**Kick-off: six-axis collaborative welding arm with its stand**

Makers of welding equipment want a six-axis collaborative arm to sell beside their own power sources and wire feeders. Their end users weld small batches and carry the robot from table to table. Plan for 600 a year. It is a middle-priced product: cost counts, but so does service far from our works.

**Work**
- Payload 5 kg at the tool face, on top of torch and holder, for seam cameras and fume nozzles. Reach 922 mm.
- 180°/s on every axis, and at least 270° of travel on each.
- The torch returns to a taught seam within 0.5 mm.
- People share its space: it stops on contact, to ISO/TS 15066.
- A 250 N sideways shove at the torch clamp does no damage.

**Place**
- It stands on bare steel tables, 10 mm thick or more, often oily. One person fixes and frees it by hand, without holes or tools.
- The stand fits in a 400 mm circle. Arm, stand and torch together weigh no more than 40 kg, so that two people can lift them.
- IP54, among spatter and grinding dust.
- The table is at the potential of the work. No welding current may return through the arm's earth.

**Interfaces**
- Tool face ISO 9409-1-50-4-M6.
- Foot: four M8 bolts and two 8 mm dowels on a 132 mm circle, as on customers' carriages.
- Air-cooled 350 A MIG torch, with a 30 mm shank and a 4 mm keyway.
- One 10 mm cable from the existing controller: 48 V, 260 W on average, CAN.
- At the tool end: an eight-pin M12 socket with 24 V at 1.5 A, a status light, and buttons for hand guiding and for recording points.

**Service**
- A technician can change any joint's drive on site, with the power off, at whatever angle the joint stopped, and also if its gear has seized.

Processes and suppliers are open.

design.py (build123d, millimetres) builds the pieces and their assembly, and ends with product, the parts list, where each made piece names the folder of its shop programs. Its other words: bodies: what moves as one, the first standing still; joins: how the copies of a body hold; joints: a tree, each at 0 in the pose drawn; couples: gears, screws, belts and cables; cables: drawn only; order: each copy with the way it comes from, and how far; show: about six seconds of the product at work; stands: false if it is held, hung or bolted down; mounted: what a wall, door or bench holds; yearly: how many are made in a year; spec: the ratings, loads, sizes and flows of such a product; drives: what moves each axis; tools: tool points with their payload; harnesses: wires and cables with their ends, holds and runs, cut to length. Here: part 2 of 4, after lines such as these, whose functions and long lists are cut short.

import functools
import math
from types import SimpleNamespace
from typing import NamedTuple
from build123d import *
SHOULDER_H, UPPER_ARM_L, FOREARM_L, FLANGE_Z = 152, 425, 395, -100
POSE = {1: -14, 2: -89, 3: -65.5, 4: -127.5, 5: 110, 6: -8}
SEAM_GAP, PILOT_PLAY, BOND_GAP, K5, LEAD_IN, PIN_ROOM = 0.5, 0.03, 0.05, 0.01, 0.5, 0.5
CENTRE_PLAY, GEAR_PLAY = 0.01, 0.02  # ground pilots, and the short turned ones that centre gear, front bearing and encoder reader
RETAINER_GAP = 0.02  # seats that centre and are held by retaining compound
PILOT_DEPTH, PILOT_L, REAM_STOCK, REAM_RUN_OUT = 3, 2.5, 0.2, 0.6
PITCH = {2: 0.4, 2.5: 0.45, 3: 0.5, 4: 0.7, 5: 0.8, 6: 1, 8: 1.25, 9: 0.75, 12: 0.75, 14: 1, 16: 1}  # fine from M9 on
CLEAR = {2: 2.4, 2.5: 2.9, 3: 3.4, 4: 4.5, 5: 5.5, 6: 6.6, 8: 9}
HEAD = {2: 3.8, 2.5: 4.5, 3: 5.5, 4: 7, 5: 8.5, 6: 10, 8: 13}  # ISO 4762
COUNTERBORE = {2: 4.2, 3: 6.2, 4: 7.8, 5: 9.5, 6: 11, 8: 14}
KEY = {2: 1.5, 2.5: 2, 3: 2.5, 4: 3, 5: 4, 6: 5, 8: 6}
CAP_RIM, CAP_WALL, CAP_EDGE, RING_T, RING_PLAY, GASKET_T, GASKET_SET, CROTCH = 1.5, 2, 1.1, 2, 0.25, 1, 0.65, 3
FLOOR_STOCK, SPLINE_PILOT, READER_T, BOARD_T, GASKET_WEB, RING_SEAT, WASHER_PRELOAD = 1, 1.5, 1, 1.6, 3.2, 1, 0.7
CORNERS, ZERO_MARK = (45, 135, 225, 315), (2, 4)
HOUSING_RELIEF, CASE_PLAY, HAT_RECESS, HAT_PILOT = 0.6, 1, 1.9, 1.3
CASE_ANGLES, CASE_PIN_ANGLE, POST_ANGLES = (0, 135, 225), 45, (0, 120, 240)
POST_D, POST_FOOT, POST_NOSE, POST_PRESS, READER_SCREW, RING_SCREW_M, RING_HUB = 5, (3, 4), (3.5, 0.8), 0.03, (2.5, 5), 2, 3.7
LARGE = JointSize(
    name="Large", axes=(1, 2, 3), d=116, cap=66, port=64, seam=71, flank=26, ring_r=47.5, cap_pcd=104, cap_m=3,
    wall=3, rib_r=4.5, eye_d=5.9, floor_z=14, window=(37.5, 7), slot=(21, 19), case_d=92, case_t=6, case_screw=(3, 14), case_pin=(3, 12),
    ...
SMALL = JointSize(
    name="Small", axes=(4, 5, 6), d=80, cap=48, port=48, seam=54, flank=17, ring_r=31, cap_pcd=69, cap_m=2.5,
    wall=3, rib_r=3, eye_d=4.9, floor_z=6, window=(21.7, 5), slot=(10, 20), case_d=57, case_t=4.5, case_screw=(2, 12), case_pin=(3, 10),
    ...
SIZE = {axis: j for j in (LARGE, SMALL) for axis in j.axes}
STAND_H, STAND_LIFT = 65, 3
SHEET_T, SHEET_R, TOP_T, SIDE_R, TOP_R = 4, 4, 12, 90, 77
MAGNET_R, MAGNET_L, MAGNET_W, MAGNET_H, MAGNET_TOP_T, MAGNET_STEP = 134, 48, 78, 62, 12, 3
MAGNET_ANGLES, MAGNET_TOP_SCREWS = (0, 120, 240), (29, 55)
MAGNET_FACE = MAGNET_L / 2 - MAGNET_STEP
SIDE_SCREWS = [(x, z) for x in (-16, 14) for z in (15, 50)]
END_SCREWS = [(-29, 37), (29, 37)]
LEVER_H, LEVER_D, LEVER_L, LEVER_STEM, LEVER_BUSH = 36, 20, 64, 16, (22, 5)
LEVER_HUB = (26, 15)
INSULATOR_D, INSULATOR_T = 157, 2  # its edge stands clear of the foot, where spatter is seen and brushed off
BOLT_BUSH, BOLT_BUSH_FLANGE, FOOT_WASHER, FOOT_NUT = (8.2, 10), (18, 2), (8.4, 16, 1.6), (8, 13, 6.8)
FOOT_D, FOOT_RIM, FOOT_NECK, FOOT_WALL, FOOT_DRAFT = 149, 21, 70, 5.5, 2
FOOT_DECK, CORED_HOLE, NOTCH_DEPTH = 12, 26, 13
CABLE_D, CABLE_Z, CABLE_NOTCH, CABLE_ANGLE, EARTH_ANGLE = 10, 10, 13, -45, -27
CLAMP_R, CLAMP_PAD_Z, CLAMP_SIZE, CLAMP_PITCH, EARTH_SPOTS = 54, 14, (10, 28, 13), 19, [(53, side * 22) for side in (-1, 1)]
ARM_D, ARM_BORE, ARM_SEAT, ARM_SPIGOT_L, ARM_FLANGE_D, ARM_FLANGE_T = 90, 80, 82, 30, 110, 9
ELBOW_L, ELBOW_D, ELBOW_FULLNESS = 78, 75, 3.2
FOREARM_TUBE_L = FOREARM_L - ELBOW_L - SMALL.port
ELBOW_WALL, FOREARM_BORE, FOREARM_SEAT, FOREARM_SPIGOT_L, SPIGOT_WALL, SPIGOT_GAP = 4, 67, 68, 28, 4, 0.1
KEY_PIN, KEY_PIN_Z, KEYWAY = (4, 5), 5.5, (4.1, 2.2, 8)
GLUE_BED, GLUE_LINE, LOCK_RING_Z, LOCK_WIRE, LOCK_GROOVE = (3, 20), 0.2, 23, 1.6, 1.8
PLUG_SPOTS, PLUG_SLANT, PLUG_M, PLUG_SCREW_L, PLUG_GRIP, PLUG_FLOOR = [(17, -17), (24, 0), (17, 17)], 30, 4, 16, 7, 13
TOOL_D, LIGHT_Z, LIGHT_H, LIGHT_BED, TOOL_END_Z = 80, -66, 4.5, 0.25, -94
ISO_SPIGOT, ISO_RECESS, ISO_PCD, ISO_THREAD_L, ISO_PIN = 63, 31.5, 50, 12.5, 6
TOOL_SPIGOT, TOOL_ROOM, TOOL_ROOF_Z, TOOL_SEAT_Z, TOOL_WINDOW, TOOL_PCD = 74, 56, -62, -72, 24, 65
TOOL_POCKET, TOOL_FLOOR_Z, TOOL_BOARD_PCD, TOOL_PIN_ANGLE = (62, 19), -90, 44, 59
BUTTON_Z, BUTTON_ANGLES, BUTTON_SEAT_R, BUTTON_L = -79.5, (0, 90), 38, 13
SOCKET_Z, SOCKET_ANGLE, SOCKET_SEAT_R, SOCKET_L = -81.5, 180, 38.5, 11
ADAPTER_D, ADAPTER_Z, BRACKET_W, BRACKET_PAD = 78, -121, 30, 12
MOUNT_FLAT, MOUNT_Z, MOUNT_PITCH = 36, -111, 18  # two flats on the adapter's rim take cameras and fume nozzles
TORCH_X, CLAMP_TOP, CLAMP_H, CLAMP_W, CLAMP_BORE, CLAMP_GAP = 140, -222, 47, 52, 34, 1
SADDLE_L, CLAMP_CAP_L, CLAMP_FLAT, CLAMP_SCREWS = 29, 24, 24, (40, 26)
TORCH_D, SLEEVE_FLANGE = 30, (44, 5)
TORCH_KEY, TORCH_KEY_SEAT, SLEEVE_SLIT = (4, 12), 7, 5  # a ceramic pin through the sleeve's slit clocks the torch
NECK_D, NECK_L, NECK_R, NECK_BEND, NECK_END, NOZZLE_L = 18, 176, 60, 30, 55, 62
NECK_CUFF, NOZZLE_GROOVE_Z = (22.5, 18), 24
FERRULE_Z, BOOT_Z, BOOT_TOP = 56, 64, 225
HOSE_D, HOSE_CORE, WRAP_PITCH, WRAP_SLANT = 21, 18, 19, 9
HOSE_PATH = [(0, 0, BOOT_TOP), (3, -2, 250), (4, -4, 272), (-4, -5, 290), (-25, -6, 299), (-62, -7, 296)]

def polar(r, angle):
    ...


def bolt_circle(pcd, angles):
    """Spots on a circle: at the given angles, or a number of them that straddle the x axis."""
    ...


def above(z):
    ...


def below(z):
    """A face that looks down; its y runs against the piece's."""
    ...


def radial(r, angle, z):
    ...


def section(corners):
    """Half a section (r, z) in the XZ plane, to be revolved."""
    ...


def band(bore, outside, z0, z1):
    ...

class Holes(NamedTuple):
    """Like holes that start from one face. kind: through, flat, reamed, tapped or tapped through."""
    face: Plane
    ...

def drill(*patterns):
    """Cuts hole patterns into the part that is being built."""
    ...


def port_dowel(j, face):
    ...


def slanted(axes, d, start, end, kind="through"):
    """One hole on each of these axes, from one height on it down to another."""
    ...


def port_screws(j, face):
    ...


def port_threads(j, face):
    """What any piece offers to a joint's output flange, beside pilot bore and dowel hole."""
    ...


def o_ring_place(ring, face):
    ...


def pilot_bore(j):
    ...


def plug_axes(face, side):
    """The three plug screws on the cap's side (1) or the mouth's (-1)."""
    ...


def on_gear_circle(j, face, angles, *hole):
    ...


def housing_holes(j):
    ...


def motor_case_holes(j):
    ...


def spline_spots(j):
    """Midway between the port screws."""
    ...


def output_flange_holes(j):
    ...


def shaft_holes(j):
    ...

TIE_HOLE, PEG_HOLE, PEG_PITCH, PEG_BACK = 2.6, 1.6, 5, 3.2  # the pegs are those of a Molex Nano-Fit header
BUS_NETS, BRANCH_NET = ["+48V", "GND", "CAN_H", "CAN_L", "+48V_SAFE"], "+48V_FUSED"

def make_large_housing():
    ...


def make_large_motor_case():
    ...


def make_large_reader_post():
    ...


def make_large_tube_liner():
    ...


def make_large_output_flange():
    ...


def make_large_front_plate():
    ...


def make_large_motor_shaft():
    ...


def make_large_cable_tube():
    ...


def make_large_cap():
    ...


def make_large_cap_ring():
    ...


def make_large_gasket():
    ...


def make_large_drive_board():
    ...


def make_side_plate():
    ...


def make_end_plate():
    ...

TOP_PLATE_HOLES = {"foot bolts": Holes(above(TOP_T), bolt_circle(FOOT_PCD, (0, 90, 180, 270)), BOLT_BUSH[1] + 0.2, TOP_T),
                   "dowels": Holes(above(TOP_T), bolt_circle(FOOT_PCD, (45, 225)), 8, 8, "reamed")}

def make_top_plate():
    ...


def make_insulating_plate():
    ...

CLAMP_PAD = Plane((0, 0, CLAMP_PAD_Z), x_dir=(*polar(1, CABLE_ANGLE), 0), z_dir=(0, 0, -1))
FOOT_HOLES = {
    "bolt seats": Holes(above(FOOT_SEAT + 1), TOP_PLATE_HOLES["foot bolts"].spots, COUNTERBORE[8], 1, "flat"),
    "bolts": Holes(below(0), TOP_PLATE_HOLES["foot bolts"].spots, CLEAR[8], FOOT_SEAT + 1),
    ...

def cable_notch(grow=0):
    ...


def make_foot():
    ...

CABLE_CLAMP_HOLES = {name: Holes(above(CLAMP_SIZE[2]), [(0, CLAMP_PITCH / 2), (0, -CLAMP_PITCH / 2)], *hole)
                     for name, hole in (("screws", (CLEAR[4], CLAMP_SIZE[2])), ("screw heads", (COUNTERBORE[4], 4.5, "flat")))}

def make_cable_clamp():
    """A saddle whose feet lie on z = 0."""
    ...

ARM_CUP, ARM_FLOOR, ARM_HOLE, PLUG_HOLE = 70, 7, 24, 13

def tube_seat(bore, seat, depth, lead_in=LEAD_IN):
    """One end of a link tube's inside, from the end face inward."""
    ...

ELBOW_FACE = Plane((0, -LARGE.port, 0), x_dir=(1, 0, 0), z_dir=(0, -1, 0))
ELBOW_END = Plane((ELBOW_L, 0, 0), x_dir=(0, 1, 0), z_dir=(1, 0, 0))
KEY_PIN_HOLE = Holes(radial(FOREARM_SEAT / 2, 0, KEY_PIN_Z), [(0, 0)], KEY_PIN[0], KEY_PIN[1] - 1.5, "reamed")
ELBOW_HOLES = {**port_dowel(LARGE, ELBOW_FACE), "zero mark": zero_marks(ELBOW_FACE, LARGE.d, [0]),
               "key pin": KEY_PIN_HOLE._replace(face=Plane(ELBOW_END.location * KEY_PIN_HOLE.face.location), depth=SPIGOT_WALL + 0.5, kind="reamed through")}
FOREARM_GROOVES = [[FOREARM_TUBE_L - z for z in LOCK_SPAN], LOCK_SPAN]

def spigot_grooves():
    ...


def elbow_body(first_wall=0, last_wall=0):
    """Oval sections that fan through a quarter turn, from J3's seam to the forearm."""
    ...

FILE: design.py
def elbow_room():
    with BuildPart() as room:
        add(elbow_body(ELBOW_WALL, (ELBOW_D - FOREARM_SEAT) / 2 + SPIGOT_WALL + 0.3))
        split(bisect_by=ELBOW_FACE.offset(-FOOT_DECK), keep=Keep.BOTTOM)
        with BuildSketch(ELBOW_FACE.offset(-FOOT_DECK)):
            Circle(CORED_HOLE / 2)
        extrude(amount=FOOT_DECK + 25)
        with BuildSketch(ELBOW_END):
            Circle(FOREARM_SEAT / 2 - SPIGOT_WALL)
        extrude(amount=FOREARM_SPIGOT_L + 25)
    return room.part


def make_elbow():
    with BuildPart() as part:
        add(elbow_body())
        with BuildSketch(ELBOW_END):
            Circle((FOREARM_SEAT - SPIGOT_GAP) / 2)
        extrude(amount=FOREARM_SPIGOT_L)
        chamfer(part.edges().sort_by(Axis.X)[-1], 1)
        add([ELBOW_END * groove for groove in spigot_grooves()], mode=Mode.SUBTRACT)
        add(elbow_room(), mode=Mode.SUBTRACT)
        add(ELBOW_FACE * pilot_bore(LARGE), mode=Mode.SUBTRACT)
        drill(*ELBOW_HOLES.values(), *port_threads(LARGE, ELBOW_FACE))
    return part.part


def keyway_outline():
    width, depth, _ = KEYWAY
    with BuildSketch() as way:
        with Locations((FOREARM_SEAT / 2 + depth - 4, 0)):
            RectangleRounded(8, width, 1.6)
    return way.sketch


def forearm_tube_outline():
    seat = tube_seat(FOREARM_BORE, FOREARM_SEAT, FOREARM_SPIGOT_L, 1)  # the lead-in closes the lock ring
    return [(ELBOW_D / 2, 0, 0.3), (SMALL.r, FOREARM_TUBE_L, 0.3), *[(r, FOREARM_TUBE_L - z) for r, z in seat], *reversed(seat)]


def make_forearm_tube():
    with BuildPart() as part:
        revolve(section(forearm_tube_outline()), Axis.Z)
        for span in FOREARM_GROOVES:
            revolve(band(FOREARM_BORE, FOREARM_SEAT + LOCK_WIRE, *span), Axis.Z, mode=Mode.SUBTRACT)
        for z in (0, FOREARM_TUBE_L - KEYWAY[2]):
            extrude(above(z) * keyway_outline(), amount=KEYWAY[2], mode=Mode.SUBTRACT)
    return part.part


PLUG_HOLES = {"dowel": Holes(below(0), [(-SMALL.dowel[2], 0)], SMALL.dowel[0], 4, "reamed"), "key pin": KEY_PIN_HOLE}
PLUG_AXES = plug_axes(Plane.XY, 1) + plug_axes(Plane.XY, -1)
PLUG_THREADS = slanted(PLUG_AXES, PLUG_M, PLUG_M / 2, PLUG_GRIP - PLUG_SCREW_L - 1.2, "tapped")


def forearm_plug_outline():
    pilot, spigot, cup = (SMALL.pilot_d - PILOT_PLAY) / 2, (FOREARM_SEAT - SPIGOT_GAP) / 2, FOREARM_SEAT / 2 - SPIGOT_WALL
    return [(PLUG_HOLE / 2, -PILOT_L, 1), (pilot, -PILOT_L, LEAD_IN), (pilot, 0), (spigot, 0, LEAD_IN), (spigot, FOREARM_SPIGOT_L, 1),
            (cup, FOREARM_SPIGOT_L, 1), (cup, PLUG_FLOOR), (PLUG_HOLE / 2, PLUG_FLOOR, 1)]


def make_forearm_plug():
    with BuildPart() as part:
        revolve(section(forearm_plug_outline()), Axis.Z)
        add(spigot_grooves(), mode=Mode.SUBTRACT)
        drill(*PLUG_HOLES.values(), *PLUG_THREADS)
    return part.part


# ---------------------------------------------------------------- tool end

TOOL_SCREWS, TOOL_PIN = bolt_circle(TOOL_PCD, CORNERS), bolt_circle(TOOL_PCD, [TOOL_PIN_ANGLE])
TOOL_BODY_HOLES = {
    "screws": Holes(above(-SMALL.seam), TOOL_SCREWS, CLEAR[4], -SMALL.seam - TOOL_SEAT_Z),
    "screw heads": Holes(above(-SMALL.seam), TOOL_SCREWS, COUNTERBORE[4], 4.5, "flat"),
    "dowel": Holes(below(TOOL_SEAT_Z), [(x, -y) for x, y in TOOL_PIN], 3, 3.5, "reamed"),
    **port_dowel(SMALL, above(-SMALL.seam))}
TOOL_HOLE = 14


def tool_body_outline():
    spigot = (TOOL_SPIGOT - PILOT_PLAY) / 2
    return [(TOOL_HOLE / 2, -SMALL.seam), (TOOL_D / 2, -SMALL.seam, 0.3), (TOOL_D / 2, LIGHT_Z, 0.3), (spigot, LIGHT_Z), (spigot, TOOL_SEAT_Z, LEAD_IN),
            (TOOL_ROOM / 2, TOOL_SEAT_Z, LEAD_IN), (TOOL_ROOM / 2, TOOL_ROOF_Z), (TOOL_HOLE / 2, TOOL_ROOF_Z, LEAD_IN)]


def make_tool_body():
    with BuildPart() as part:
        revolve(section(tool_body_outline()), Axis.Z)
        add(above(-SMALL.seam) * pilot_bore(SMALL), mode=Mode.SUBTRACT)
        with BuildSketch(above(LIGHT_Z)):  # four windows let the board's light out
            with PolarLocations(0, 2, angular_range=180):
                Rectangle(TOOL_D + 2, TOOL_WINDOW)
        extrude(amount=TOOL_SEAT_Z - LIGHT_Z, mode=Mode.SUBTRACT)
        drill(*TOOL_BODY_HOLES.values(), *port_threads(SMALL, above(-SMALL.seam)))
    return part.part


def make_light_ring():
    top = LIGHT_H - LIGHT_BED
    with BuildPart() as part:
        revolve(section([(TOOL_SPIGOT / 2 + 0.2, 0), (TOOL_D / 2, 0), (TOOL_D / 2 - 0.1, top), (TOOL_SPIGOT / 2 + 0.1, top)]), Axis.Z)
    return part.part


TOOL_FLANGE_HOLES = {
    "tool screws": Holes(below(FLANGE_Z), bolt_circle(ISO_PCD, CORNERS), 6, ISO_THREAD_L, "tapped"),
    "tool dowel": Holes(below(FLANGE_Z), bolt_circle(ISO_PCD, [0]), ISO_PIN, 6, "reamed"),
    "body screws": Holes(above(TOOL_SEAT_Z), TOOL_SCREWS, 4, 8, "tapped"),
    "body dowel": Holes(above(TOOL_SEAT_Z), TOOL_PIN, 3, 3, "reamed"),
    "board screws": Holes(above(TOOL_SEAT_Z), bolt_circle(TOOL_BOARD_PCD, CORNERS), 2.5, 6, "tapped")}
TOOL_WALL_HOLES = {
    angle: {"seat": Holes(radial(TOOL_D / 2, angle, z), [(0, 0)], m + 2.3, TOOL_D / 2 - seat, "flat"),
            "thread": Holes(radial(seat, angle, z), [(0, 0)], m, seat - TOOL_POCKET[0] / 2 + 1.5, "tapped through")}
    for angle, z, seat, m in [*[(a, BUTTON_Z, BUTTON_SEAT_R, 12) for a in BUTTON_ANGLES], (SOCKET_ANGLE, SOCKET_Z, SOCKET_SEAT_R, 14)]}


def tool_pocket_outline():
    with BuildSketch() as cross:
        with PolarLocations(0, 2, angular_range=180):
            Rectangle(*TOOL_POCKET)
        fillet(cross.vertices(), 4.5)
    return cross.sketch


def tool_flange_outline():
    top, spigot = LIGHT_Z - LIGHT_H, (ISO_SPIGOT - PILOT_PLAY) / 2
    return [(0, TOOL_SEAT_Z), (TOOL_SPIGOT / 2, TOOL_SEAT_Z), (TOOL_SPIGOT / 2, top, 0.3), (TOOL_D / 2, top, 0.3), (TOOL_D / 2, TOOL_END_Z, 1),
            (spigot, TOOL_END_Z), (spigot, FLANGE_Z, LEAD_IN), (ISO_RECESS / 2, FLANGE_Z, LEAD_IN), (ISO_RECESS / 2, TOOL_END_Z), (0, TOOL_END_Z)]


def make_tool_flange():
    with BuildPart() as part:
        revolve(section(tool_flange_outline()), Axis.Z)
        extrude(above(TOOL_FLOOR_Z) * tool_pocket_outline(), amount=TOOL_SEAT_Z - TOOL_FLOOR_Z, mode=Mode.SUBTRACT)
        drill(*TOOL_FLANGE_HOLES.values(), *[holes for side in TOOL_WALL_HOLES.values() for holes in side.values()])
    return part.part


TOOL_BOARD_L, TOOL_LEAD_HOLE, TOOL_LEAD_R = TOOL_SPIGOT - 5, 8, 20
TOOL_TIE, TOOL_TIE_PITCH = (2.5, -7), 6
TOOL_NETS = ["AI", "AO", "DI0", "DI1", "+24V_OUT", "DO0", "DO1", "GND"]
TOOL_SOCKETS = {"bus": ("PH4", BUS_NETS[:4], (TOOL_TIE[0], -13.5), 90), "tool": ("PH8", TOOL_NETS, (-11.5, 0), SOCKET_ANGLE),
                "drag": ("SH2", ["DRAG", "GND"], (11, 0), BUTTON_ANGLES[0]), "record": ("SH2", ["RECORD", "GND"], (0, 12), BUTTON_ANGLES[1])}


def make_tool_board():
    with BuildPart() as part:
        with BuildSketch() as plan:
            with PolarLocations(0, 2, angular_range=180):
                Rectangle(TOOL_BOARD_L, TOOL_WINDOW - 2)
            Circle(TOOL_ROOM / 2 - 1)
            fillet(plan.vertices(), 1)
            with Locations(*TOOL_FLANGE_HOLES["board screws"].spots):
                Circle(1.35, mode=Mode.SUBTRACT)
            with Locations(*bolt_circle(2 * TOOL_LEAD_R, (*BUTTON_ANGLES, SOCKET_ANGLE))):
                Circle(TOOL_LEAD_HOLE / 2, mode=Mode.SUBTRACT)
            with Locations(TOOL_TIE), GridLocations(TOOL_TIE_PITCH, 0, 2, 1):
                Circle(TIE_HOLE / 2, mode=Mode.SUBTRACT)
        extrude(amount=BOARD_T)
    return part.part


# ---------------------------------------------------------------- torch holder

BRACKET_SCREWS, BRACKET_PINS = [(-21, 0), (-5, 0), (15, 0)], [(-13, -8), (-13, 8)]
BRACKET_GRIP, BRACKET_WELL = 5.5, 28
DOWEL_SLOT, DOWEL_SLOT_DEPTH = (5, 4.02), 4.5  # the second dowel of a pair enters a slot, which takes up the error in their distance
ADAPTER_HOLES = {
    "tool screws": Holes(below(ADAPTER_Z), bolt_circle(ISO_PCD, CORNERS), CLEAR[6], FLANGE_Z - ADAPTER_Z),
    "tool screw heads": Holes(below(ADAPTER_Z), bolt_circle(ISO_PCD, CORNERS), COUNTERBORE[6], 6.5, "flat"),
    "bracket screws": Holes(below(ADAPTER_Z), BRACKET_SCREWS, 6, 12.5, "tapped"),
    "bracket dowels": Holes(below(ADAPTER_Z), BRACKET_PINS, 4, 4, "reamed"),
    "tool dowel": Holes(below(ADAPTER_Z), bolt_circle(ISO_PCD, [0]), ISO_PIN, FLANGE_Z - ADAPTER_Z, "reamed through"),
    **{f"mount screws {angle}": Holes(radial(MOUNT_FLAT, angle, MOUNT_Z), [(0, -MOUNT_PITCH / 2), (0, MOUNT_PITCH / 2)], 5, 10, "tapped") for angle in (90, 270)}}
ADAPTER_TOP, ADAPTER_RECESS = TOOL_END_Z - 0.3, ISO_SPIGOT + 0.06


def torch_adapter_outline():
    return [(0, ADAPTER_Z), (ADAPTER_D / 2, ADAPTER_Z, 1), (ADAPTER_D / 2, ADAPTER_TOP, 1), (ADAPTER_RECESS / 2, ADAPTER_TOP, LEAD_IN),
            (ADAPTER_RECESS / 2, FLANGE_Z), (0, FLANGE_Z)]


def make_torch_adapter():
    with BuildPart() as part:
        revolve(section(torch_adapter_outline()), Axis.Z)
        with Locations((0, 0, ADAPTER_Z)):  # the two flats
            Box(2 * ADAPTER_D, 2 * MOUNT_FLAT, 2 * ADAPTER_D, mode=Mode.INTERSECT)
        drill(*ADAPTER_HOLES.values())
    return part.part


BRACKET_END = Plane((TORCH_X - SADDLE_L, 0, CLAMP_TOP - CLAMP_H / 2), x_dir=(0, 1, 0), z_dir=(1, 0, 0))
SADDLE_SCREWS, SADDLE_PINS = [(0, -14), (0, 14)], [(-9, 0), (9, 0)]
BRACKET_HOLES = {
    "screws": Holes(below(ADAPTER_Z - BRACKET_GRIP), BRACKET_SCREWS, CLEAR[6], BRACKET_GRIP),
    "screw heads": Holes(below(ADAPTER_Z - BRACKET_GRIP - BRACKET_WELL), BRACKET_SCREWS, COUNTERBORE[6], BRACKET_WELL, "flat"),
    "dowels": Holes(above(ADAPTER_Z), BRACKET_PINS[:1], 4, 4.5, "reamed"),
    "saddle screws": Holes(BRACKET_END, SADDLE_SCREWS, 5, 12, "tapped"),
    "saddle dowels": Holes(BRACKET_END, SADDLE_PINS, 4, 4, "reamed")}


def dowel_slot(holes, pins, size=DOWEL_SLOT):
    """At the second of two pins, along the line from the first."""
    (x0, y0), (x1, y1) = pins
    with BuildSketch(holes["dowels"].face) as slot:
        with Locations((x1, y1)):
            SlotOverall(*size, rotation=math.degrees(math.atan2(y1 - y0, x1 - x0)))
    return slot.sketch


def bracket_outline():
    end, pad, low = TORCH_X - SADDLE_L, ADAPTER_Z - BRACKET_PAD, CLAMP_TOP - CLAMP_H
    knee, armpit = (end - 13, CLAMP_TOP), (6, pad)
    with BuildSketch(Plane.XZ) as side:
        Polygon((-30, ADAPTER_Z), (-30, pad), armpit, (end - 28, CLAMP_TOP - 10), (end - 28, low), (end, low), (end, CLAMP_TOP), knee, (30, ADAPTER_Z), align=None)
        for corner in (knee, armpit, (end - 28, CLAMP_TOP - 10)):
            fillet(side.vertices().sort_by_distance((*corner, 0))[0], 9)
    return side.sketch


def make_torch_bracket():
    with BuildPart() as part:
        extrude(bracket_outline(), amount=BRACKET_W / 2, both=True)
        chamfer([edge for face in part.faces().filter_by(Axis.Y) for edge in face.edges()], 1)
        drill(*BRACKET_HOLES.values())
        extrude(dowel_slot(BRACKET_HOLES, BRACKET_PINS), amount=-DOWEL_SLOT_DEPTH, mode=Mode.SUBTRACT)
    return part.part


CLAMP_SPOTS = [(y * CLAMP_SCREWS[0] / 2, z * CLAMP_SCREWS[1] / 2) for y in (-1, 1) for z in (-1, 1)]
SADDLE_HOLES = {
    "screw heads": Holes(Plane.YZ.offset(1 - CLAMP_BORE / 2), SADDLE_SCREWS, COUNTERBORE[5], 7, "flat"),
    "screws": Holes(Plane.YZ.offset(1 - CLAMP_BORE / 2), SADDLE_SCREWS, CLEAR[5], SADDLE_L - CLAMP_BORE / 2 + 1),
    "torch key": Holes(Plane.YZ.offset(1 - CLAMP_BORE / 2), [(0, 0)], TORCH_KEY[0], TORCH_KEY_SEAT + 1, "reamed"),
    "clamp screws": Holes(Plane.YZ.offset(-CLAMP_GAP / 2), CLAMP_SPOTS, 4, 8.5, "tapped"),
    "dowels": Holes(Plane((-SADDLE_L, 0, 0), x_dir=(0, 1, 0), z_dir=(-1, 0, 0)), SADDLE_PINS[:1], 4, 4.5, "reamed")}
CLAMP_CAP_HOLES = {"screw heads": Holes(Plane.YZ.offset(CLAMP_CAP_L), CLAMP_SPOTS, COUNTERBORE[4], 11.5, "flat"),
                   "screws": Holes(Plane.YZ.offset(CLAMP_CAP_L - 11.5), CLAMP_SPOTS, CLEAR[4], CLAMP_CAP_L - 11.5)}


def clamp_half_outline(half):
    """A clamp half seen along the torch, from one side of its outline."""
    with BuildSketch() as plan:
        Polygon(*half, *[(x, -y) for x, y in reversed(half)], align=None)
        Circle(CLAMP_BORE / 2, mode=Mode.SUBTRACT)
    return plan.sketch


SADDLE_SIDE = [(-CLAMP_GAP / 2, CLAMP_W / 2), (-7, CLAMP_W / 2), (-SADDLE_L, BRACKET_W / 2 - 1)]
CLAMP_CAP_SIDE = [(CLAMP_CAP_L, CLAMP_FLAT / 2), (14, CLAMP_W / 2), (CLAMP_GAP / 2, CLAMP_W / 2)]


def clamp_half(side, holes):
    with BuildPart() as part:
        extrude(clamp_half_outline(side), amount=CLAMP_H / 2, both=True)
        chamfer([edge for face in part.faces().filter_by(Axis.Z) for edge in face.edges()], LEAD_IN)
        drill(*holes.values())
    return part.part


def make_clamp_saddle():
    with BuildPart() as part:
        add(clamp_half(SADDLE_SIDE, SADDLE_HOLES))
        extrude(dowel_slot(SADDLE_HOLES, SADDLE_PINS), amount=-DOWEL_SLOT_DEPTH, mode=Mode.SUBTRACT)
    return part.part


def make_clamp_cap():
    return clamp_half(CLAMP_CAP_SIDE, CLAMP_CAP_HOLES)


def insulating_sleeve_outline():
    flange, high = SLEEVE_FLANGE
    return [(TORCH_D / 2, -CLAMP_H, LEAD_IN), (CLAMP_BORE / 2, -CLAMP_H, LEAD_IN), (CLAMP_BORE / 2, 0), (flange / 2, 0),
            (flange / 2, high, 1), (TORCH_D / 2, high, LEAD_IN)]


def make_insulating_sleeve():
    """Slit, so that the clamp closes it on the torch; its flange lies on z = 0."""
    with BuildPart() as part:
        revolve(section(insulating_sleeve_outline()), Axis.Z)
        with Locations((-TORCH_D / 2, 0, 0)):
            Box(TORCH_D, SLEEVE_SLIT, 3 * CLAMP_H, mode=Mode.SUBTRACT)
    return part.part


# ---------------------------------------------------------------- bought: fasteners

@functools.cache
def make_screw(standard, d, length):
    """ISO 4762 cap screw, ISO 7380 button head or ISO 4026 set screw."""
    r, tip = d / 2, 0.6 * PITCH[d]
    with BuildPart() as part:
        if standard == "ISO4762":
            top, key = d, KEY[d]
            revolve(section([(0, -length), (r, -length, tip), (r, 0), (HEAD[d] / 2, 0), (HEAD[d] / 2, top, 0.1 * d), (0, top)]), Axis.Z)
        elif standard == "ISO4026":
            top, key = 0, 0.45 * d
            revolve(section([(0, -length), (r, -length, tip), (r, 0), (0, 0)]), Axis.Z)
        else:
            top, key, head = 0.55 * d, 0.64 * d, {2.5: 4.7, 3: 5.7, 4: 7.6, 6: 10.5}[d] / 2
            with BuildSketch(Plane.XZ):
                with BuildLine():
                    Polyline((0.42 * d, top), (0, top), (0, -length), (r - tip, -length), (r, tip - length), (r, 0), (head, 0), (head, 0.15 * top))
                    RadiusArc((0.42 * d, top), (head, 0.15 * top), 1.2 * d)
                make_face()
            revolve(axis=Axis.Z)
        with BuildSketch(above(top)):
            RegularPolygon(key / 2, 6, major_radius=False)
        extrude(amount=-0.55 * (top or 0.8 * d), mode=Mode.SUBTRACT)
    return part.part


@functools.cache
def make_dowel(d, length):
    with BuildPart() as part:
        revolve(section([(0, 0), (d / 2, 0, 0.08 * d), (d / 2, length, 0.08 * d), (0, length)]), Axis.Z)
    return part.part


def make_sleeve(bore, outside, length):
    with BuildPart() as part:
        revolve(band(bore, outside, 0, length), Axis.Z)
    return part.part


def make_o_ring(bore, cord):
    with BuildPart() as part:
        Torus((bore + cord) / 2, cord / 2)
    return part.part


def make_nut(d, across_flats, thick):
    with BuildPart() as part:
        with BuildSketch():
            RegularPolygon(across_flats / 2, 6, major_radius=False)
        extrude(amount=thick)
        corner, edge = across_flats / math.sqrt(3) + 0.05, 0.12 * thick
        revolve(section([(d / 2, 0), (corner, 0, edge), (corner, thick, edge), (d / 2, thick)]), Axis.Z, mode=Mode.INTERSECT)
    return part.part


def make_bolt_bush():
    """Its flange lies under z = 0."""
    (bore, outside), (flange, thick) = BOLT_BUSH, BOLT_BUSH_FLANGE
    with BuildPart() as part:
        revolve(section([(bore / 2, -thick), (flange / 2, -thick), (flange / 2, 0), (outside / 2, 0), (outside / 2, TOP_T - 0.2, 0.3), (bore / 2, TOP_T - 0.2)]), Axis.Z)
    return part.part


def make_lock_ring():
    with BuildPart() as part:
        with BuildSketch(Plane.XZ):
            with Locations((-FOREARM_SEAT / 2, 0)):
                Circle(LOCK_WIRE / 2)
        revolve(axis=Axis.Z, revolution_arc=345)
    return part.part


def pillar_stud(j):
    return 2 * j.pillar_m - 1


def make_pillar(j):
    with BuildPart() as part:
        with BuildSketch():
            RegularPolygon(j.pillar_af / 2, 6, major_radius=False)
        extrude(amount=j.pillar_l)
        revolve(section([(0, 0), (j.pillar_m / 2, 0), (j.pillar_m / 2, -pillar_stud(j), 0.3), (0, -pillar_stud(j))]), Axis.Z)
        with Locations((0, 0, j.pillar_l)):
            Hole(j.pillar_m / 2, 7)
    return part.part


# ---------------------------------------------------------------- bought: the drive of a joint

def spline_threads(j):
    return Holes(below(j.spline_z), spline_spots(j), j.gear_m, j.spline_w)


def race_threads(j):
    """For the seam screws, and for the short ones that hold the drive together."""
    face = above(j.hat_z - j.hat_t)
    return [on_gear_circle(j, face, j.gear_angles, j.gear_m, 11), on_gear_circle(j, face, CASE_ANGLES, j.case_screw[0], 7)]


def make_circular_spline(j):
    top = j.spline_z + j.spline_w
    with BuildPart() as part:
        revolve(section([(j.teeth_d / 2 + 0.1, j.spline_z), (j.spline_d / 2 - 0.01, j.spline_z, LEAD_IN), (j.spline_d / 2 - 0.01, top), (j.teeth_d / 2 + 0.1, top)]), Axis.Z)
        drill(spline_threads(j))
    return part.part


def make_inner_race(j):
    """With its row of crossed rollers, as a ridge."""
    low, top, r, size = j.spline_z + j.spline_w, j.hat_z - j.hat_t - 0.5, j.roller[0] / 2, j.roller[1]
    mid = (low + top) / 2
    with BuildPart() as part:
        revolve(section([(j.teeth_d / 2 + 1.5, low), (r, low), (r, mid - size), (r + size, mid), (r, mid + size), (r, top), (j.teeth_d / 2 + 1.5, top)]), Axis.Z)
    return part.part


def make_outer_race(j):
    low, top, r, size = j.spline_z + j.spline_w, j.hat_z - j.hat_t, j.roller[0] / 2 + 0.1, j.roller[1]
    mid, outside, seal, seal_top = (low + top - 0.5) / 2, (j.gear_d - CENTRE_PLAY) / 2, j.race_seal[1] / 2, j.race_z + j.race_seal[2]
    with BuildPart() as part:
        revolve(section([(outside, j.race_z, LEAD_IN), (outside, top), (r, top), (r, mid + size), (r + size, mid), (r, mid - size), (r, seal_top),
                         (seal, seal_top), (seal, j.race_z)]), Axis.Z)
        drill(*race_threads(j))
    return part.part


def make_flexspline(j):
    """A thin hat: toothed sleeve, diaphragm and bolting rim."""
    r, wall, rim, outside, skin = j.teeth_d / 2, 0.5, j.hat_d / 2, (j.gear_d - CENTRE_PLAY) / 2, j.hat_z - HAT_RECESS
    with BuildPart() as part:
        revolve(section([(r - wall, j.cam_z), (r, j.cam_z), (r, skin - wall, 0.7), (rim, skin - wall), (rim, j.hat_z - j.hat_t), (outside, j.hat_z - j.hat_t),
                         (outside, j.hat_z, LEAD_IN), (rim, j.hat_z), (rim, skin), (r - wall, skin, 1)]), Axis.Z)
        drill(*[Holes(above(j.hat_z), holes.spots, CLEAR[holes.d], j.hat_t) for holes in race_threads(j)])
    return part.part


def oval(j, d):
    """Half axes of the wave generator's oval, which is d across its lobes."""
    return d / 2, d / 2 - j.teeth_d / 100


def make_wave_cam(j):
    seat = j.nose_z - j.cam_grip
    with BuildPart() as part:
        with BuildSketch(above(j.cam_z)):
            Ellipse(*oval(j, j.cam_d))
            Circle(j.shaft_bore / 2 + 0.2, mode=Mode.SUBTRACT)
        extrude(amount=j.cam_l)
        drill(Holes(above(j.cam_z + j.cam_l), [(0, 0)], j.nose_d, j.cam_pilot),
              Holes(below(j.cam_z), [(0, 0)], j.cam_pcd + HEAD[j.cam_m] + 1, seat - j.cam_z),
              Holes(below(seat), bolt_circle(j.cam_pcd, CORNERS), CLEAR[j.cam_m], j.cam_grip))
    return part.part


def make_flexible_bearing(j):
    wide, outside = j.spline_w - 1.5, j.teeth_d - 1.2
    with BuildPart() as part:
        with BuildSketch(above(j.cam_z)):
            Ellipse(*oval(j, outside))
            Ellipse(*oval(j, j.cam_d), mode=Mode.SUBTRACT)
        extrude(amount=wide)
        with BuildSketch(above(j.cam_z), above(j.cam_z + wide - 1)):  # the cage lies below the rings' faces
            Ellipse(*oval(j, outside - 3))
            Ellipse(*oval(j, j.cam_d + 3), mode=Mode.SUBTRACT)
        extrude(amount=1, mode=Mode.SUBTRACT)
    return part.part


def raceway(bore, outside, wide, play=0):
    """The inner ring's outside, with the groove that the balls run in."""
    r, deep = bore / 2 + 0.16 * (outside - bore) + play, 0.06 * (outside - bore)
    return [(r, wide / 2 - 2 * deep), (r - deep, wide / 2 - deep), (r - deep, wide / 2 + deep), (r, wide / 2 + 2 * deep)]


def make_inner_ring(bore, outside, wide):
    groove = raceway(bore, outside, wide)
    with BuildPart() as part:
        revolve(section([(bore / 2, 0, 0.3), (groove[0][0], 0), *groove, (groove[0][0], wide), (bore / 2, wide, 0.3)]), Axis.Z)
    return part.part


def make_outer_ring(bore, outside, wide):
    """With balls and shields."""
    balls, lip = raceway(bore, outside, wide, 0.03), outside / 2 - 0.16 * (outside - bore)
    with BuildPart() as part:
        revolve(section([(balls[0][0], 0.3), (lip, 0.3), (lip, 0), (outside / 2, 0, 0.3), (outside / 2, wide, 0.3), (lip, wide), (lip, wide - 0.3),
                         (balls[0][0], wide - 0.3), *reversed(balls)]), Axis.Z)
    return part.part


def make_wave_washer(j):
    """At its free height, which is more than its room. It holds the shaft on the rear bearing's shoulder with more than the wave generator's thrust."""
    bore, thick, room = j.washer
    wave = (room + WASHER_PRELOAD - thick) / 2
    rims = [Edge.make_spline([(*polar(d / 2, a), wave + polar(wave, j.waves * a)[0]) for a in range(0, 360, 9)], periodic=True) for d in (bore, j.front[1] - 0.4)]
    with BuildPart() as part:
        extrude(Face.make_surface_from_curves(*rims), amount=thick, dir=(0, 0, 1))
    return part.part


def make_shaft_seal(bore, outside, wide):
    """Its lip looks down, and is stretched by the shaft."""
    r, h = bore / 2, (outside - bore) / 2
    shape = [(1, 0), (1, 0.9), (0.93, 1), (0.25, 1), (0.22, 0.7), (-0.12, 0.28), (0.25, 0.05), (0.4, 0.05), (0.4, 0.7), (0.72, 0.7), (0.72, 0)]
    with BuildPart() as part:
        revolve(section([(r + a * h, b * wide) for a, b in shape]), Axis.Z)
    return part.part


STATOR_SLOTS, ROTOR_POLES = 18, 20


def stator_slots(j):
    inner, outer = j.gap_d / 2 + 1.6, j.stator_d / 2 - j.rim - 0.6
    with BuildSketch() as slots:
        with PolarLocations(0, STATOR_SLOTS):
            Polygon(polar(inner, -5), polar(outer, -6), polar(outer, 6), polar(inner, 5), align=None)
    return slots.sketch


def make_stator(j):
    with BuildPart() as part:
        with BuildSketch():
            Circle(j.stator_d / 2)
            Circle(j.gap_d / 2, mode=Mode.SUBTRACT)
            add(stator_slots(j), mode=Mode.SUBTRACT)
            with PolarLocations(j.gap_d / 2, STATOR_SLOTS):  # slot mouths
                Rectangle(4, 1.2, mode=Mode.SUBTRACT)
        extrude(amount=j.stack)
    return part.part


def make_windings(j):
    inner, outer, edge = j.gap_d / 2 + 1.3, j.stator_d / 2 - j.rim, 0.25 * j.winding
    with BuildPart() as part:
        for z, end in ((0, -j.winding), (j.stack, j.stack + j.winding)):
            revolve(section([(inner, z), (outer, z), (outer, end, edge), (inner, end, edge)]), Axis.Z)
        extrude(stator_slots(j), amount=j.stack)
    return part.part


def make_rotor(j):
    outer = j.gap_d / 2 - 0.6
    with BuildPart() as part:
        with BuildSketch(above(-2)):
            Circle(outer)
            Circle(j.rotor_bore / 2, mode=Mode.SUBTRACT)
            with PolarLocations(outer, ROTOR_POLES):  # gaps between the magnets
                Rectangle(outer - j.rotor_bore / 2, 0.5, mode=Mode.SUBTRACT)
        extrude(amount=j.stack + 4)
        chamfer(part.edges().filter_by(GeomType.CIRCLE).sort_by(SortBy.RADIUS)[:2], 0.4)
    return part.part


def make_brake(j):
    """Friction plate, armature and coil body; it stands on z = 0 with a pilot below."""
    bore, pilot, disc = j.rear[0] / 2 + 0.7, j.rear[1] / 2 - j.land - PILOT_PLAY, j.brake_pcd / 2 - j.brake_m
    with BuildPart() as part:
        revolve(section([(bore, -1.2), (pilot, -1.2, 0.3), (pilot, 0), (j.brake_d / 2, 0), (j.brake_d / 2, j.brake_l, 0.3), (bore, j.brake_l),
                         (bore, 4.6), (disc, 4.6), (disc, 1.4), (bore, 1.4)]), Axis.Z)
        drill(Holes(above(j.brake_l), motor_case_holes(j)["brake screws"].spots, CLEAR[j.brake_m], j.brake_l))
    return part.part


def make_brake_disc(j):
    with BuildPart() as part:
        revolve(band(0, j.brake_pcd - 2 * j.brake_m - 1, 1.5, 4.5), Axis.Z)
        with BuildSketch():
            Circle(j.brake_hub[0] / 2)
            Rectangle(j.brake_hub[1], j.d, mode=Mode.INTERSECT)
        extrude(amount=j.brake_l, mode=Mode.SUBTRACT)
    return part.part


def ring_threads(j):
    return [Holes(radial(j.code_d[1] / 2, angle, j.hub_z + RING_HUB / 2), [(0, 0)], RING_SCREW_M, (j.code_d[1] - j.brake_hub[1]) / 2) for angle in (0, 180)]

def make_motor_code_ring(j):
    """Its hub slides onto the shaft's tail, and two set screws hold it on the flats."""
    inner, outer = j.code_d[0] / 2 + 0.6, j.code_d[1] / 2
    with BuildPart() as part:
        revolve(section([(j.tail_d / 2, j.hub_z, 0.2), (outer, j.hub_z), (outer, j.code_z), (inner, j.code_z), (inner, j.tail_z), (j.tail_d / 2, j.tail_z)]), Axis.Z)
        drill(*ring_threads(j))
    return part.part


def make_output_code_ring(j):
    bore, hub, outer = j.nut_m / 2 + CENTRE_PLAY, j.nut_af / 2, j.code_d[0] / 2
    with BuildPart() as part:
        revolve(section([(bore, j.ring_z), (outer, j.ring_z), (outer, j.code_z), (hub, j.code_z), (hub, j.nut_z), (bore, j.nut_z)]), Axis.Z)
    return part.part


READER_SOCKET = (8, 4, 2.9)  # JST SH, six ways


def reader_r(j):
    return j.code_d[1] / 2 + 3


def make_encoder_reader(j):
    """A thin board on three arms, with a sensor over each ring and a socket."""
    with BuildPart() as part:
        with BuildSketch():
            Circle(reader_r(j))
            with PolarLocations(j.post_pcd / 4, len(POST_ANGLES)):
                SlotCenterToCenter(j.post_pcd / 2, POST_D + 1.5)
            Circle(0.62 * j.nut_af, mode=Mode.SUBTRACT)
            with Locations(*bolt_circle(j.post_pcd, POST_ANGLES)):
                Circle(POST_NOSE[0] / 2, mode=Mode.SUBTRACT)
        extrude(amount=READER_T)
        with BuildSketch():
            with Locations((0, j.code_d[0] / 2 - 1), (0, 2 - j.code_d[1] / 2)):
                Rectangle(4, 2.6)
        extrude(amount=-0.6)
        with Locations((0, -reader_r(j), READER_T)):
            Box(*READER_SOCKET, align=(Align.CENTER, Align.MIN, Align.MIN))
    return part.part


# ---------------------------------------------------------------- bought: buttons, socket, magnets, torch

def make_button_body():
    with BuildPart() as part:
        revolve(section([(0, -BUTTON_L), (5, -BUTTON_L), (5, -7), (6, -7, 0.4), (6, 0), (7, 0), (7, 1.5, 0.6), (5.3, 1.5), (5.3, -2.5), (0, -2.5)]), Axis.Z)
    return part.part


def make_button():
    with BuildPart() as part:
        revolve(section([(0, -1), (5.2, -1), (5.2, 1.7, 0.3), (0, 1.7)]), Axis.Z)
    return part.part


def make_tool_socket():
    """IEC 61076-2-101, M12, A-coded."""
    with BuildPart() as part:
        revolve(section([(0, -SOCKET_L), (6, -SOCKET_L), (6, -7), (7, -7, 0.5), (7, 0), (8, 0), (8, 5, 0.5), (6, 5), (6, -3), (4.1, -3), (4.1, 4.5), (0, 4.5)]), Axis.Z)
        drill(Holes(above(4.5), [(0, 0), *bolt_circle(5.5, 7)], 0.9, 6), Holes(above(4.5), [(4.1, 0)], 1.2, 6))
    return part.part


MAGNET_THREADS = {
    "top": Holes(above(MAGNET_H), [(x * MAGNET_TOP_SCREWS[0] / 2, y * MAGNET_TOP_SCREWS[1] / 2) for x in (-1, 1) for y in (-1, 1)], 5, 8),
    "right": Holes(Plane.XZ.offset(MAGNET_W / 2), SIDE_SCREWS, 6, 8),
    "left": Holes(Plane((0, MAGNET_W / 2, 0), x_dir=(1, 0, 0), z_dir=(0, 1, 0)), [(x, -z) for x, z in SIDE_SCREWS], 6, 8),
    "end": Holes(Plane.YZ.offset(MAGNET_FACE), END_SCREWS, 6, 8)}


def make_magnet_body():
    with BuildPart() as part:
        with Locations((-MAGNET_STEP / 2, 0, MAGNET_H / 2)):
            Box(MAGNET_L - MAGNET_STEP, MAGNET_W, MAGNET_H)
        chamfer(part.edges().filter_by(Axis.Z), 1)
        drill(*MAGNET_THREADS.values(), Holes(above(MAGNET_H), [(0, 0)], LEVER_HUB[0] + 0.2, LEVER_HUB[1]))
    return part.part


def make_magnet_top():
    with BuildPart() as part:
        with BuildSketch():
            RectangleRounded(MAGNET_L, MAGNET_W, 1.5)
        extrude(amount=MAGNET_TOP_T)
        chamfer(part.edges().group_by(Axis.Z)[-1], 1)
        with Locations((0, 0, MAGNET_TOP_T)):
            CounterBoreHole(LEVER_STEM / 2 + 0.1, LEVER_BUSH[0] / 2, LEVER_BUSH[1] + 1)
            with GridLocations(*MAGNET_TOP_SCREWS, 2, 2):
                CounterBoreHole(CLEAR[5] / 2, 5, 5.5)
    return part.part


LEVER_SCREW = Holes(radial(LEVER_STEM / 2 - 0.6, 0, 16), [(0, 0)], 4, 6.5, "tapped")


def make_magnet_lever():
    """Its hub is captive under the magnet's top."""
    hub, low, shoulder = LEVER_HUB[0] / 2, -MAGNET_TOP_T - LEVER_HUB[1], -MAGNET_TOP_T - 0.1
    with BuildPart() as part:
        with Locations(Location((0, 0, LEVER_H), (90, 0, 0))):
            Cylinder(LEVER_D / 2, LEVER_L)
        fillet(part.edges().filter_by(GeomType.CIRCLE), 2.5)
        revolve(section([(0, low), (hub, low), (hub, shoulder), (LEVER_STEM / 2, shoulder), (LEVER_STEM / 2, 21), (LEVER_D / 2 - 0.4, LEVER_H), (0, LEVER_H)]), Axis.Z)
        drill(LEVER_SCREW, Holes(LEVER_SCREW.face.offset(1), [(0, 0)], 8, 1))
    return part.part


def make_grommet():
    """It slides into the foot's notch; x runs outward from the foot's axis."""
    inside = FOOT_D / 2 - FOOT_WALL - 1.3
    with BuildPart() as part:
        for start, length, lip in ((inside - 1.2, 1.2, 1.5), (inside, FOOT_D / 2 - inside, 0), (FOOT_D / 2, 0.8, 0.8)):
            extrude(Plane.YZ.offset(start) * cable_notch(lip), amount=length)
        with Locations((inside, 0, CLAMP_PAD_Z)):
            Box(5, 30, 10, align=(Align.MAX, Align.CENTER, Align.MIN), mode=Mode.SUBTRACT)
        drill(Holes(radial(FOOT_D / 2 + 1, 0, CABLE_Z), [(0, 0)], CABLE_D - 1, 12))
    return part.part


def make_torch_body():
    """The torch's frame: z up its axis, zero at the top of the clamp."""
    with BuildPart() as part:
        with BuildSketch(above(SLEEVE_FLANGE[1])):
            RegularPolygon(19.5, 6, rotation=28)
        extrude(amount=27)
        revolve(section([(0, 0), (19.2, 0), (19.2, 32, 2), (0, 32)]), Axis.Z, mode=Mode.INTERSECT)
        revolve(section([(0, -CLAMP_H), (TORCH_D / 2, -CLAMP_H, LEAD_IN), (TORCH_D / 2, 32), (16.3, 32), (16.3, 44, 1), (14.8, 44), (14.8, FERRULE_Z), (0, FERRULE_Z)]), Axis.Z)
        Hole(2)
        with BuildSketch(radial(TORCH_D / 2, 180, -CLAMP_H / 2)):  # the shank's keyway
            SlotOverall(10, TORCH_KEY[0] + PILOT_PLAY)
        extrude(amount=-4, mode=Mode.SUBTRACT)
    return part.part


def make_torch_ferrule():
    with BuildPart() as part:
        revolve(band(4, 29, FERRULE_Z, BOOT_Z), Axis.Z)
    return part.part


def make_torch_boot():
    """Grip and fluted strain relief."""
    with BuildPart() as part:
        revolve(section([(2, BOOT_Z), (15, BOOT_Z), (17.4, 69), (18.2, 77), (18, 84), (17.3, 85), (16.4, 122), (15.8, 123), (13.2, 219, 1), (11, 219), (11, 221),
                         (12.5, 221, 0.7), (12.5, BOOT_TOP, 1), (2, BOOT_TOP)]), Axis.Z)
        flute = section([(14.4, 126), (18, 122), (18, 220), (12, 220)])
        for angle in range(0, 360, 60):
            extrude(flute.rotate(Axis.Z, angle + 15), amount=8, both=True, mode=Mode.SUBTRACT)
    return part.part


def hose_path():
    return Edge.make_spline(HOSE_PATH, tangents=[(0, 0, 1), (-1, 0, -0.15)])


def make_hose_bend():
    """The first bend of the welding cable, under overlapping turns of spiral wrap."""
    path = hose_path()

    def disc(d, along, slant=0):
        share = min(along / path.length, 1)
        heading = path % share
        plane = Plane(path @ share, x_dir=Vector(0, 1, 0).cross(heading), z_dir=heading)
        return Face(Wire.make_circle(d / 2, Plane(plane.location * Rot(slant, 0, 0))))

    with BuildPart() as part:
        loft([disc(HOSE_CORE, along) for along in (0, WRAP_PITCH / 2, WRAP_PITCH + 3)])
        for turn in range(1, int(path.length / WRAP_PITCH)):
            loft([disc(HOSE_D + 1.4 - 2 * share, (turn + 1.05 * share) * WRAP_PITCH, -WRAP_SLANT) for share in (0, 0.5, 1)])
    return part.part


def nozzle_place():
    x, z = polar(NECK_R, NECK_BEND)
    return Location((x - NECK_R, 0, -NECK_L - z), (0, 180 + NECK_BEND, 0)) * Pos(0, 0, NECK_END)


def make_torch_neck():
    with BuildPart() as part:
        with BuildLine(Plane.XZ):
            straight = Line((0, -CLAMP_H), (0, -NECK_L))
            bend = JernArc(straight @ 1, straight % 1, NECK_R, -NECK_BEND)
            Line(bend @ 1, bend @ 1 + (bend % 1) * NECK_END)
        with BuildSketch(above(-CLAMP_H)):
            Circle(NECK_D / 2)
            Circle(2, mode=Mode.SUBTRACT)
        sweep()
        revolve(section([(5, -CLAMP_H), (19, -CLAMP_H), (19, -CLAMP_H - 6), (13, -CLAMP_H - 17), (NECK_D / 2 + 0.3, -CLAMP_H - 25), (5, -CLAMP_H - 25)]), Axis.Z)
        cuff, length = NECK_CUFF
        add(nozzle_place() * Solid.revolve(section([(5, -length), (cuff / 2, -length, 0.8), (cuff / 2, 0), (5, 0)]), 360, Axis.Z))
    return part.part


def make_gas_diffuser():
    with BuildPart() as part:
        revolve(section([(2, 0), (10.8, 0), (10.8, 6), (6, 6), (6, 30), (2, 30)]), Axis.Z)
        drill(*[Holes(radial(6, angle, 20), [(0, 0)], 2, 5) for angle in CORNERS])
    return part.part


def make_gas_nozzle():
    with BuildPart() as part:
        revolve(section([(6, 6), (10.5, 6), (10.5, 40), (8.5, NOZZLE_L), (7, NOZZLE_L), (9, 40), (9, 14), (6, 14)]), Axis.Z)
        with Locations((0, 0, NOZZLE_GROOVE_Z)):  # the rolled groove that holds its insulator
            Torus(11.5, 1.7, mode=Mode.SUBTRACT)
    return part.part


def make_contact_tip():
    with BuildPart() as part:
        revolve(section([(0.6, 30), (4, 30), (4, NOZZLE_L - 9), (2, NOZZLE_L - 2), (0.6, NOZZLE_L - 2)]), Axis.Z)
    return part.part


# ---------------------------------------------------------------- frames of the pose

FLIP = Rot(180, 0, 0)
STAND = Rot(0, 0, -POSE[1])
FOOT = STAND * Pos(0, 0, STAND_H)
TOP_PLATE = FOOT * Pos(0, 0, -INSULATOR_T - TOP_T)
BOLT_BUSHES = [TOP_PLATE * place for place in TOP_PLATE_HOLES["foot bolts"].places(-TOP_T)]
MAGNETS = [STAND * Rot(0, 0, a) * Pos(MAGNET_R, 0, 0) for a in MAGNET_ANGLES]
HOUSING, OUTPUT, PORT = {}, {}, {}  # of each axis: the frame of its housing, of its output side, and of its housing's port


def set_frames(axis, housing_frame, output_frame):
    HOUSING[axis], OUTPUT[axis], PORT[axis] = housing_frame, output_frame, housing_frame * SIZE[axis].port_face.location


def seated_on(face, j):
    """The frame of a housing whose port lies on this face."""
    return face * FLIP * j.port_face.location.inverse()


set_frames(1, Pos(0, 0, STAND_H + SHOULDER_H) * Rot(0, 0, -90), FOOT * Pos(0, 0, SHOULDER_H))
frame = PORT[1] * Pos(0, 0, LARGE.seam)
set_frames(2, frame * Rot(0, 0, POSE[2] + 90), frame)
ARM_TUBE = PORT[2] * Pos(0, 0, ARM_FLANGE_T)
frame = seated_on(PORT[2] * Pos(0, 0, UPPER_ARM_L - 2 * LARGE.port), LARGE)
set_frames(3, frame, frame * Rot(0, 0, POSE[3] + 180))
ELBOW = OUTPUT[3] * Pos(0, 0, -LARGE.seam) * ELBOW_FACE.location.inverse()
FOREARM = ELBOW * ELBOW_END.location
frame = seated_on(FOREARM * Pos(0, 0, FOREARM_TUBE_L), SMALL)
set_frames(4, frame, frame * Rot(0, 0, -90 - POSE[4]))
frame = seated_on(OUTPUT[4] * below(-SMALL.seam).location, SMALL)
set_frames(5, frame, frame * Rot(0, 0, -POSE[5]))
frame = seated_on(OUTPUT[5] * below(-SMALL.seam).location, SMALL)
set_frames(6, frame, frame * Rot(0, 0, 90 - POSE[6]))
TOOL = OUTPUT[6]
TORCH = TOOL * Pos(TORCH_X, 0, CLAMP_TOP)
CLAMP = TORCH * Pos(0, 0, -CLAMP_H / 2)
NOZZLE = TORCH * nozzle_place()
BUTTONS = [TOOL * radial(BUTTON_SEAT_R, a, BUTTON_Z).location for a in BUTTON_ANGLES]
SOCKET = TOOL * radial(SOCKET_SEAT_R, SOCKET_ANGLE, SOCKET_Z).location
CABLE_CLAMP = FOOT * CLAMP_PAD.location * Pos(CLAMP_R, 0, 0)
EARTH_LUGS = [FOOT * CLAMP_PAD.location * Pos(*spot, 0) for spot in EARTH_SPOTS]
EARTH_SEATS = [*EARTH_LUGS, FOOT * FOOT_HOLES["earth screw"].places(-0.15)[0]]


def joint_layout(j):
    """Each piece of a joint: what carries it (housing, output or rotor), and its places in the joint's frame."""
    holes, case, flange, here = housing_holes(j), motor_case_holes(j), output_flange_holes(j), [Location()]
    shaft, sunk = Rot(0, 0, 90), (j.code_d[1] - j.brake_hub[1] + BOND_GAP) / 2 - j.ring_screw_l  # the set screws look out between the posts

    def at(z):
        return [Pos(0, 0, z)]

    def seats(pattern):
        return pattern.places(-pattern.depth)

    return {
        "housing": {
            "housing": here, "motor case": here, "stator": at(j.stack_z), "windings": at(j.stack_z), "wave washer": at(j.washer_z - WASHER_PRELOAD / 2),
            "rear outer ring": at(j.wall_z), "front outer ring": at(j.front_z), "front plate": here, "shaft seal": at(j.seal_z),
            "case dowel": case["dowel"].places(j.plate_t - PIN_ROOM - j.case_pin[1]), "case screw": seats(case["case screw heads"]),
            "plate O-ring": [o_ring_place(j.hat_ring, below(j.hat_z))], "flexspline": here, "outer race": here,
            "race seal": [Pos(0, 0, j.race_z + j.race_seal[2]) * FLIP], "gap seal": at(j.gap_seal_z),
            "seam screw": holes["seam screws"].places(), "brake": at(j.floor_z), "brake screw": case["brake screws"].places(j.brake_l),
            "reader post": case["posts"].places(), "encoder reader": at(j.reader_z), "reader screw": case["posts"].places(j.post_l + READER_T),
            "pillar": case["pillars"].places(), "drive board": at(j.board_z), "board screw": case["pillars"].places(j.pillar_l + BOARD_T),
            "gasket": at(j.top_z), "cap": at(j.top_z + GASKET_SET), "cap ring": at(j.cap - RING_T),
            "cap screw": holes["cap screws"].places(GASKET_SET + CAP_RIM + RING_SEAT)},
        "output": {
            "output flange": here, "cable tube": here, "tube liner": here, "tube inner ring": at(j.guide_z), "circular spline": here, "inner race": here,
            "spline screw": seats(flange["spline screw heads"]), "port screw": port_screws(j, above(-j.seam)),
            "flange O-ring": [o_ring_place(j.spline_ring, above(j.spline_z))],
            "port dowel": [Pos(-j.dowel[2], 0, -j.seam - j.dowel[1] / 2)], "output encoder ring": here, "ring nut": at(j.nut_z)},
        "rotor": {
            "motor shaft": [shaft], "rotor": at(j.stack_z), "rear inner ring": at(j.wall_z), "front inner ring": at(j.front_z),
            "tube seal": at(j.tube_seal_z), "tube outer ring": at(j.guide_z), "wave generator": here, "flexible bearing": here,
            "cam screw": shaft_holes(j)["cam screws"].places(j.cam_grip), "brake disc": [shaft * Pos(0, 0, j.floor_z)], "motor encoder ring": [shaft],
            "ring screw": [shaft * hole.places(-sunk)[0] for hole in ring_threads(j)]}}


LAYOUT = {j.name: {name: (side, places) for side, pieces in joint_layout(j).items() for name, places in pieces.items()} for j in (LARGE, SMALL)}


def in_joints(j, name, piece, axes=None):
    """The copies of a piece in the three joints of its size, or in some of them."""
    side, places = LAYOUT[j.name][name]
    return [(OUTPUT if side == "output" else HOUSING)[axis] * place * piece for axis in axes or j.axes for place in places]


def spread(frames, places, piece):
    return [frame * place * piece for frame in frames for place in places]


if __name__ == "__main__":
    HERE = [Location()]
    assembly = Compound(children=[
        TOP_PLATE * make_top_plate(),  # Top plate-1
        *spread([STAND], [Rot(0, 0, a + 60) for a in MAGNET_ANGLES], make_side_plate()),  # Side plate
        *spread(MAGNETS, [Plane.YZ.offset(MAGNET_FACE).location], make_end_plate()),  # End plate
        *spread(MAGNETS, HERE, make_magnet_body()),  # Magnet body
        *spread(MAGNETS, [Pos(0, 0, MAGNET_H)], make_magnet_top()),  # Magnet top
        *spread(MAGNETS, [Pos(0, 0, MAGNET_H + MAGNET_TOP_T)], make_magnet_lever()),  # Magnet lever
        *spread(MAGNETS, [Pos(0, 0, MAGNET_H + MAGNET_TOP_T - LEVER_BUSH[1] - 1)], make_sleeve(LEVER_STEM + 0.2, *LEVER_BUSH)),  # Magnet bush
        *spread(MAGNETS, [Pos(0, 0, MAGNET_H + MAGNET_TOP_T) * LEVER_SCREW.places()[0]], make_screw("ISO7380", 4, 6)),  # Lever screw
        *spread(MAGNETS, MAGNET_THREADS["top"].places(MAGNET_TOP_T - 5.5), make_screw("ISO4762", 5, 12)),  # Magnet top screw
        *spread(MAGNETS, MAGNET_THREADS["right"].places(SHEET_T) + MAGNET_THREADS["left"].places(SHEET_T), make_screw("ISO4762", 6, 10)),  # Side screw
        *spread(MAGNETS, MAGNET_THREADS["end"].places(SHEET_T), make_screw("ISO7380", 6, 10)),  # End screw
        FOOT * make_foot(),  # Foot-1
        FOOT * Pos(0, 0, -INSULATOR_T) * make_insulating_plate(),  # Insulating plate-1
        *spread([FOOT], FOOT_HOLES["bolt seats"].places(-1), make_screw("ISO4762", 8, 50)),  # Foot bolt
        *spread(BOLT_BUSHES, HERE, make_bolt_bush()),  # Insulating bush
        *spread(BOLT_BUSHES, [below(-BOLT_BUSH_FLANGE[1]).location], make_sleeve(*FOOT_WASHER)),  # Foot washer
        *spread(BOLT_BUSHES, [below(-BOLT_BUSH_FLANGE[1] - FOOT_WASHER[2]).location], make_nut(*FOOT_NUT)),  # Foot nut
        *spread([TOP_PLATE], TOP_PLATE_HOLES["dowels"].places(-8), make_dowel(8 - RETAINER_GAP, 18)),  # Foot dowel
        FOOT * Rot(0, 0, CABLE_ANGLE) * make_grommet(),  # Grommet-1
        CABLE_CLAMP * make_cable_clamp(),  # Cable clamp-1
        *spread([CABLE_CLAMP], CABLE_CLAMP_HOLES["screw heads"].places(-4.5), make_screw("ISO4762", 4, 16)),  # Cable clamp screw
        *spread(EARTH_SEATS, [Pos(0, 0, 0.8)], make_screw("ISO4762", 4, 8)),  # Earth screw
        *spread(EARTH_SEATS, HERE, make_sleeve(4.3, 9, 0.8)),  # Earth washer
        *in_joints(LARGE, "housing", make_large_housing()),  # Large housing
        *in_joints(LARGE, "motor case", make_large_motor_case()),  # Large motor case
        *in_joints(LARGE, "reader post", make_large_reader_post()),  # Large reader post
        *in_joints(LARGE, "tube liner", make_large_tube_liner()),  # Large tube liner
        *in_joints(LARGE, "output flange", make_large_output_flange()),  # Large output flange
        *in_joints(LARGE, "front plate", make_large_front_plate()),  # Large front plate
        *in_joints(LARGE, "motor shaft", make_large_motor_shaft()),  # Large motor shaft
        *in_joints(LARGE, "cable tube", make_large_cable_tube()),  # Large cable tube
        *in_joints(LARGE, "cap", make_large_cap()),  # Large cap
        *in_joints(LARGE, "cap ring", make_large_cap_ring()),  # Large cap ring
        *in_joints(LARGE, "gasket", make_large_gasket()),  # Large gasket
        *in_joints(LARGE, "drive board", make_large_drive_board()),  # Large drive board
        *in_joints(LARGE, "stator", make_stator(LARGE)),  # Large stator
        *in_joints(LARGE, "windings", make_windings(LARGE)),  # Large windings
        *in_joints(LARGE, "rotor", make_rotor(LARGE)),  # Large rotor
        *in_joints(LARGE, "flexspline", make_flexspline(LARGE)),  # Large flexspline
        *in_joints(LARGE, "circular spline", make_circular_spline(LARGE)),  # Large circular spline
        *in_joints(LARGE, "inner race", make_inner_race(LARGE)),  # Large inner race
        *in_joints(LARGE, "outer race", make_outer_race(LARGE)),  # Large outer race
        *in_joints(LARGE, "flexible bearing", make_flexible_bearing(LARGE)),  # Large flexible bearing
        *in_joints(LARGE, "wave washer", make_wave_washer(LARGE)),  # Large wave washer
        *in_joints(LARGE, "brake", make_brake(LARGE), [1]),  # Base brake
        *in_joints(LARGE, "brake disc", make_brake_disc(LARGE), [1]),  # Base brake disc
        *in_joints(LARGE, "brake", make_brake(LARGE), [2, 3]),  # Large brake
        *in_joints(LARGE, "brake disc", make_brake_disc(LARGE), [2, 3]),  # Large brake disc
        *in_joints(LARGE, "encoder reader", make_encoder_reader(LARGE)),  # Large encoder reader
        *in_joints(LARGE, "pillar", make_pillar(LARGE)),  # Large pillar
        *in_joints(LARGE, "wave generator", make_wave_cam(LARGE)),  # Large wave generator
        *in_joints(LARGE, "motor encoder ring", make_motor_code_ring(LARGE)),  # Large motor encoder ring
        *in_joints(LARGE, "output encoder ring", make_output_code_ring(LARGE)),  # Large output encoder ring
        *in_joints(LARGE, "front inner ring", make_inner_ring(*LARGE.front)),  # Large front inner ring
        *in_joints(LARGE, "front outer ring", make_outer_ring(*LARGE.front)),  # Large front outer ring
        *in_joints(LARGE, "rear inner ring", make_inner_ring(*LARGE.rear)),  # Large rear inner ring
        *in_joints(LARGE, "rear outer ring", make_outer_ring(*LARGE.rear)),  # Large rear outer ring
        *in_joints(LARGE, "shaft seal", make_shaft_seal(*LARGE.seal)),  # Large shaft seal
        *in_joints(LARGE, "race seal", make_shaft_seal(*LARGE.race_seal)),  # Large race seal
        *in_joints(LARGE, "gap seal", make_shaft_seal(*LARGE.gap_seal)),  # Large gap seal
        *in_joints(LARGE, "tube seal", make_shaft_seal(*LARGE.tube_seal)),  # Large tube seal
        *in_joints(LARGE, "tube inner ring", make_inner_ring(*LARGE.guide)),  # Large tube inner ring
        *in_joints(LARGE, "tube outer ring", make_outer_ring(*LARGE.guide)),  # Large tube outer ring
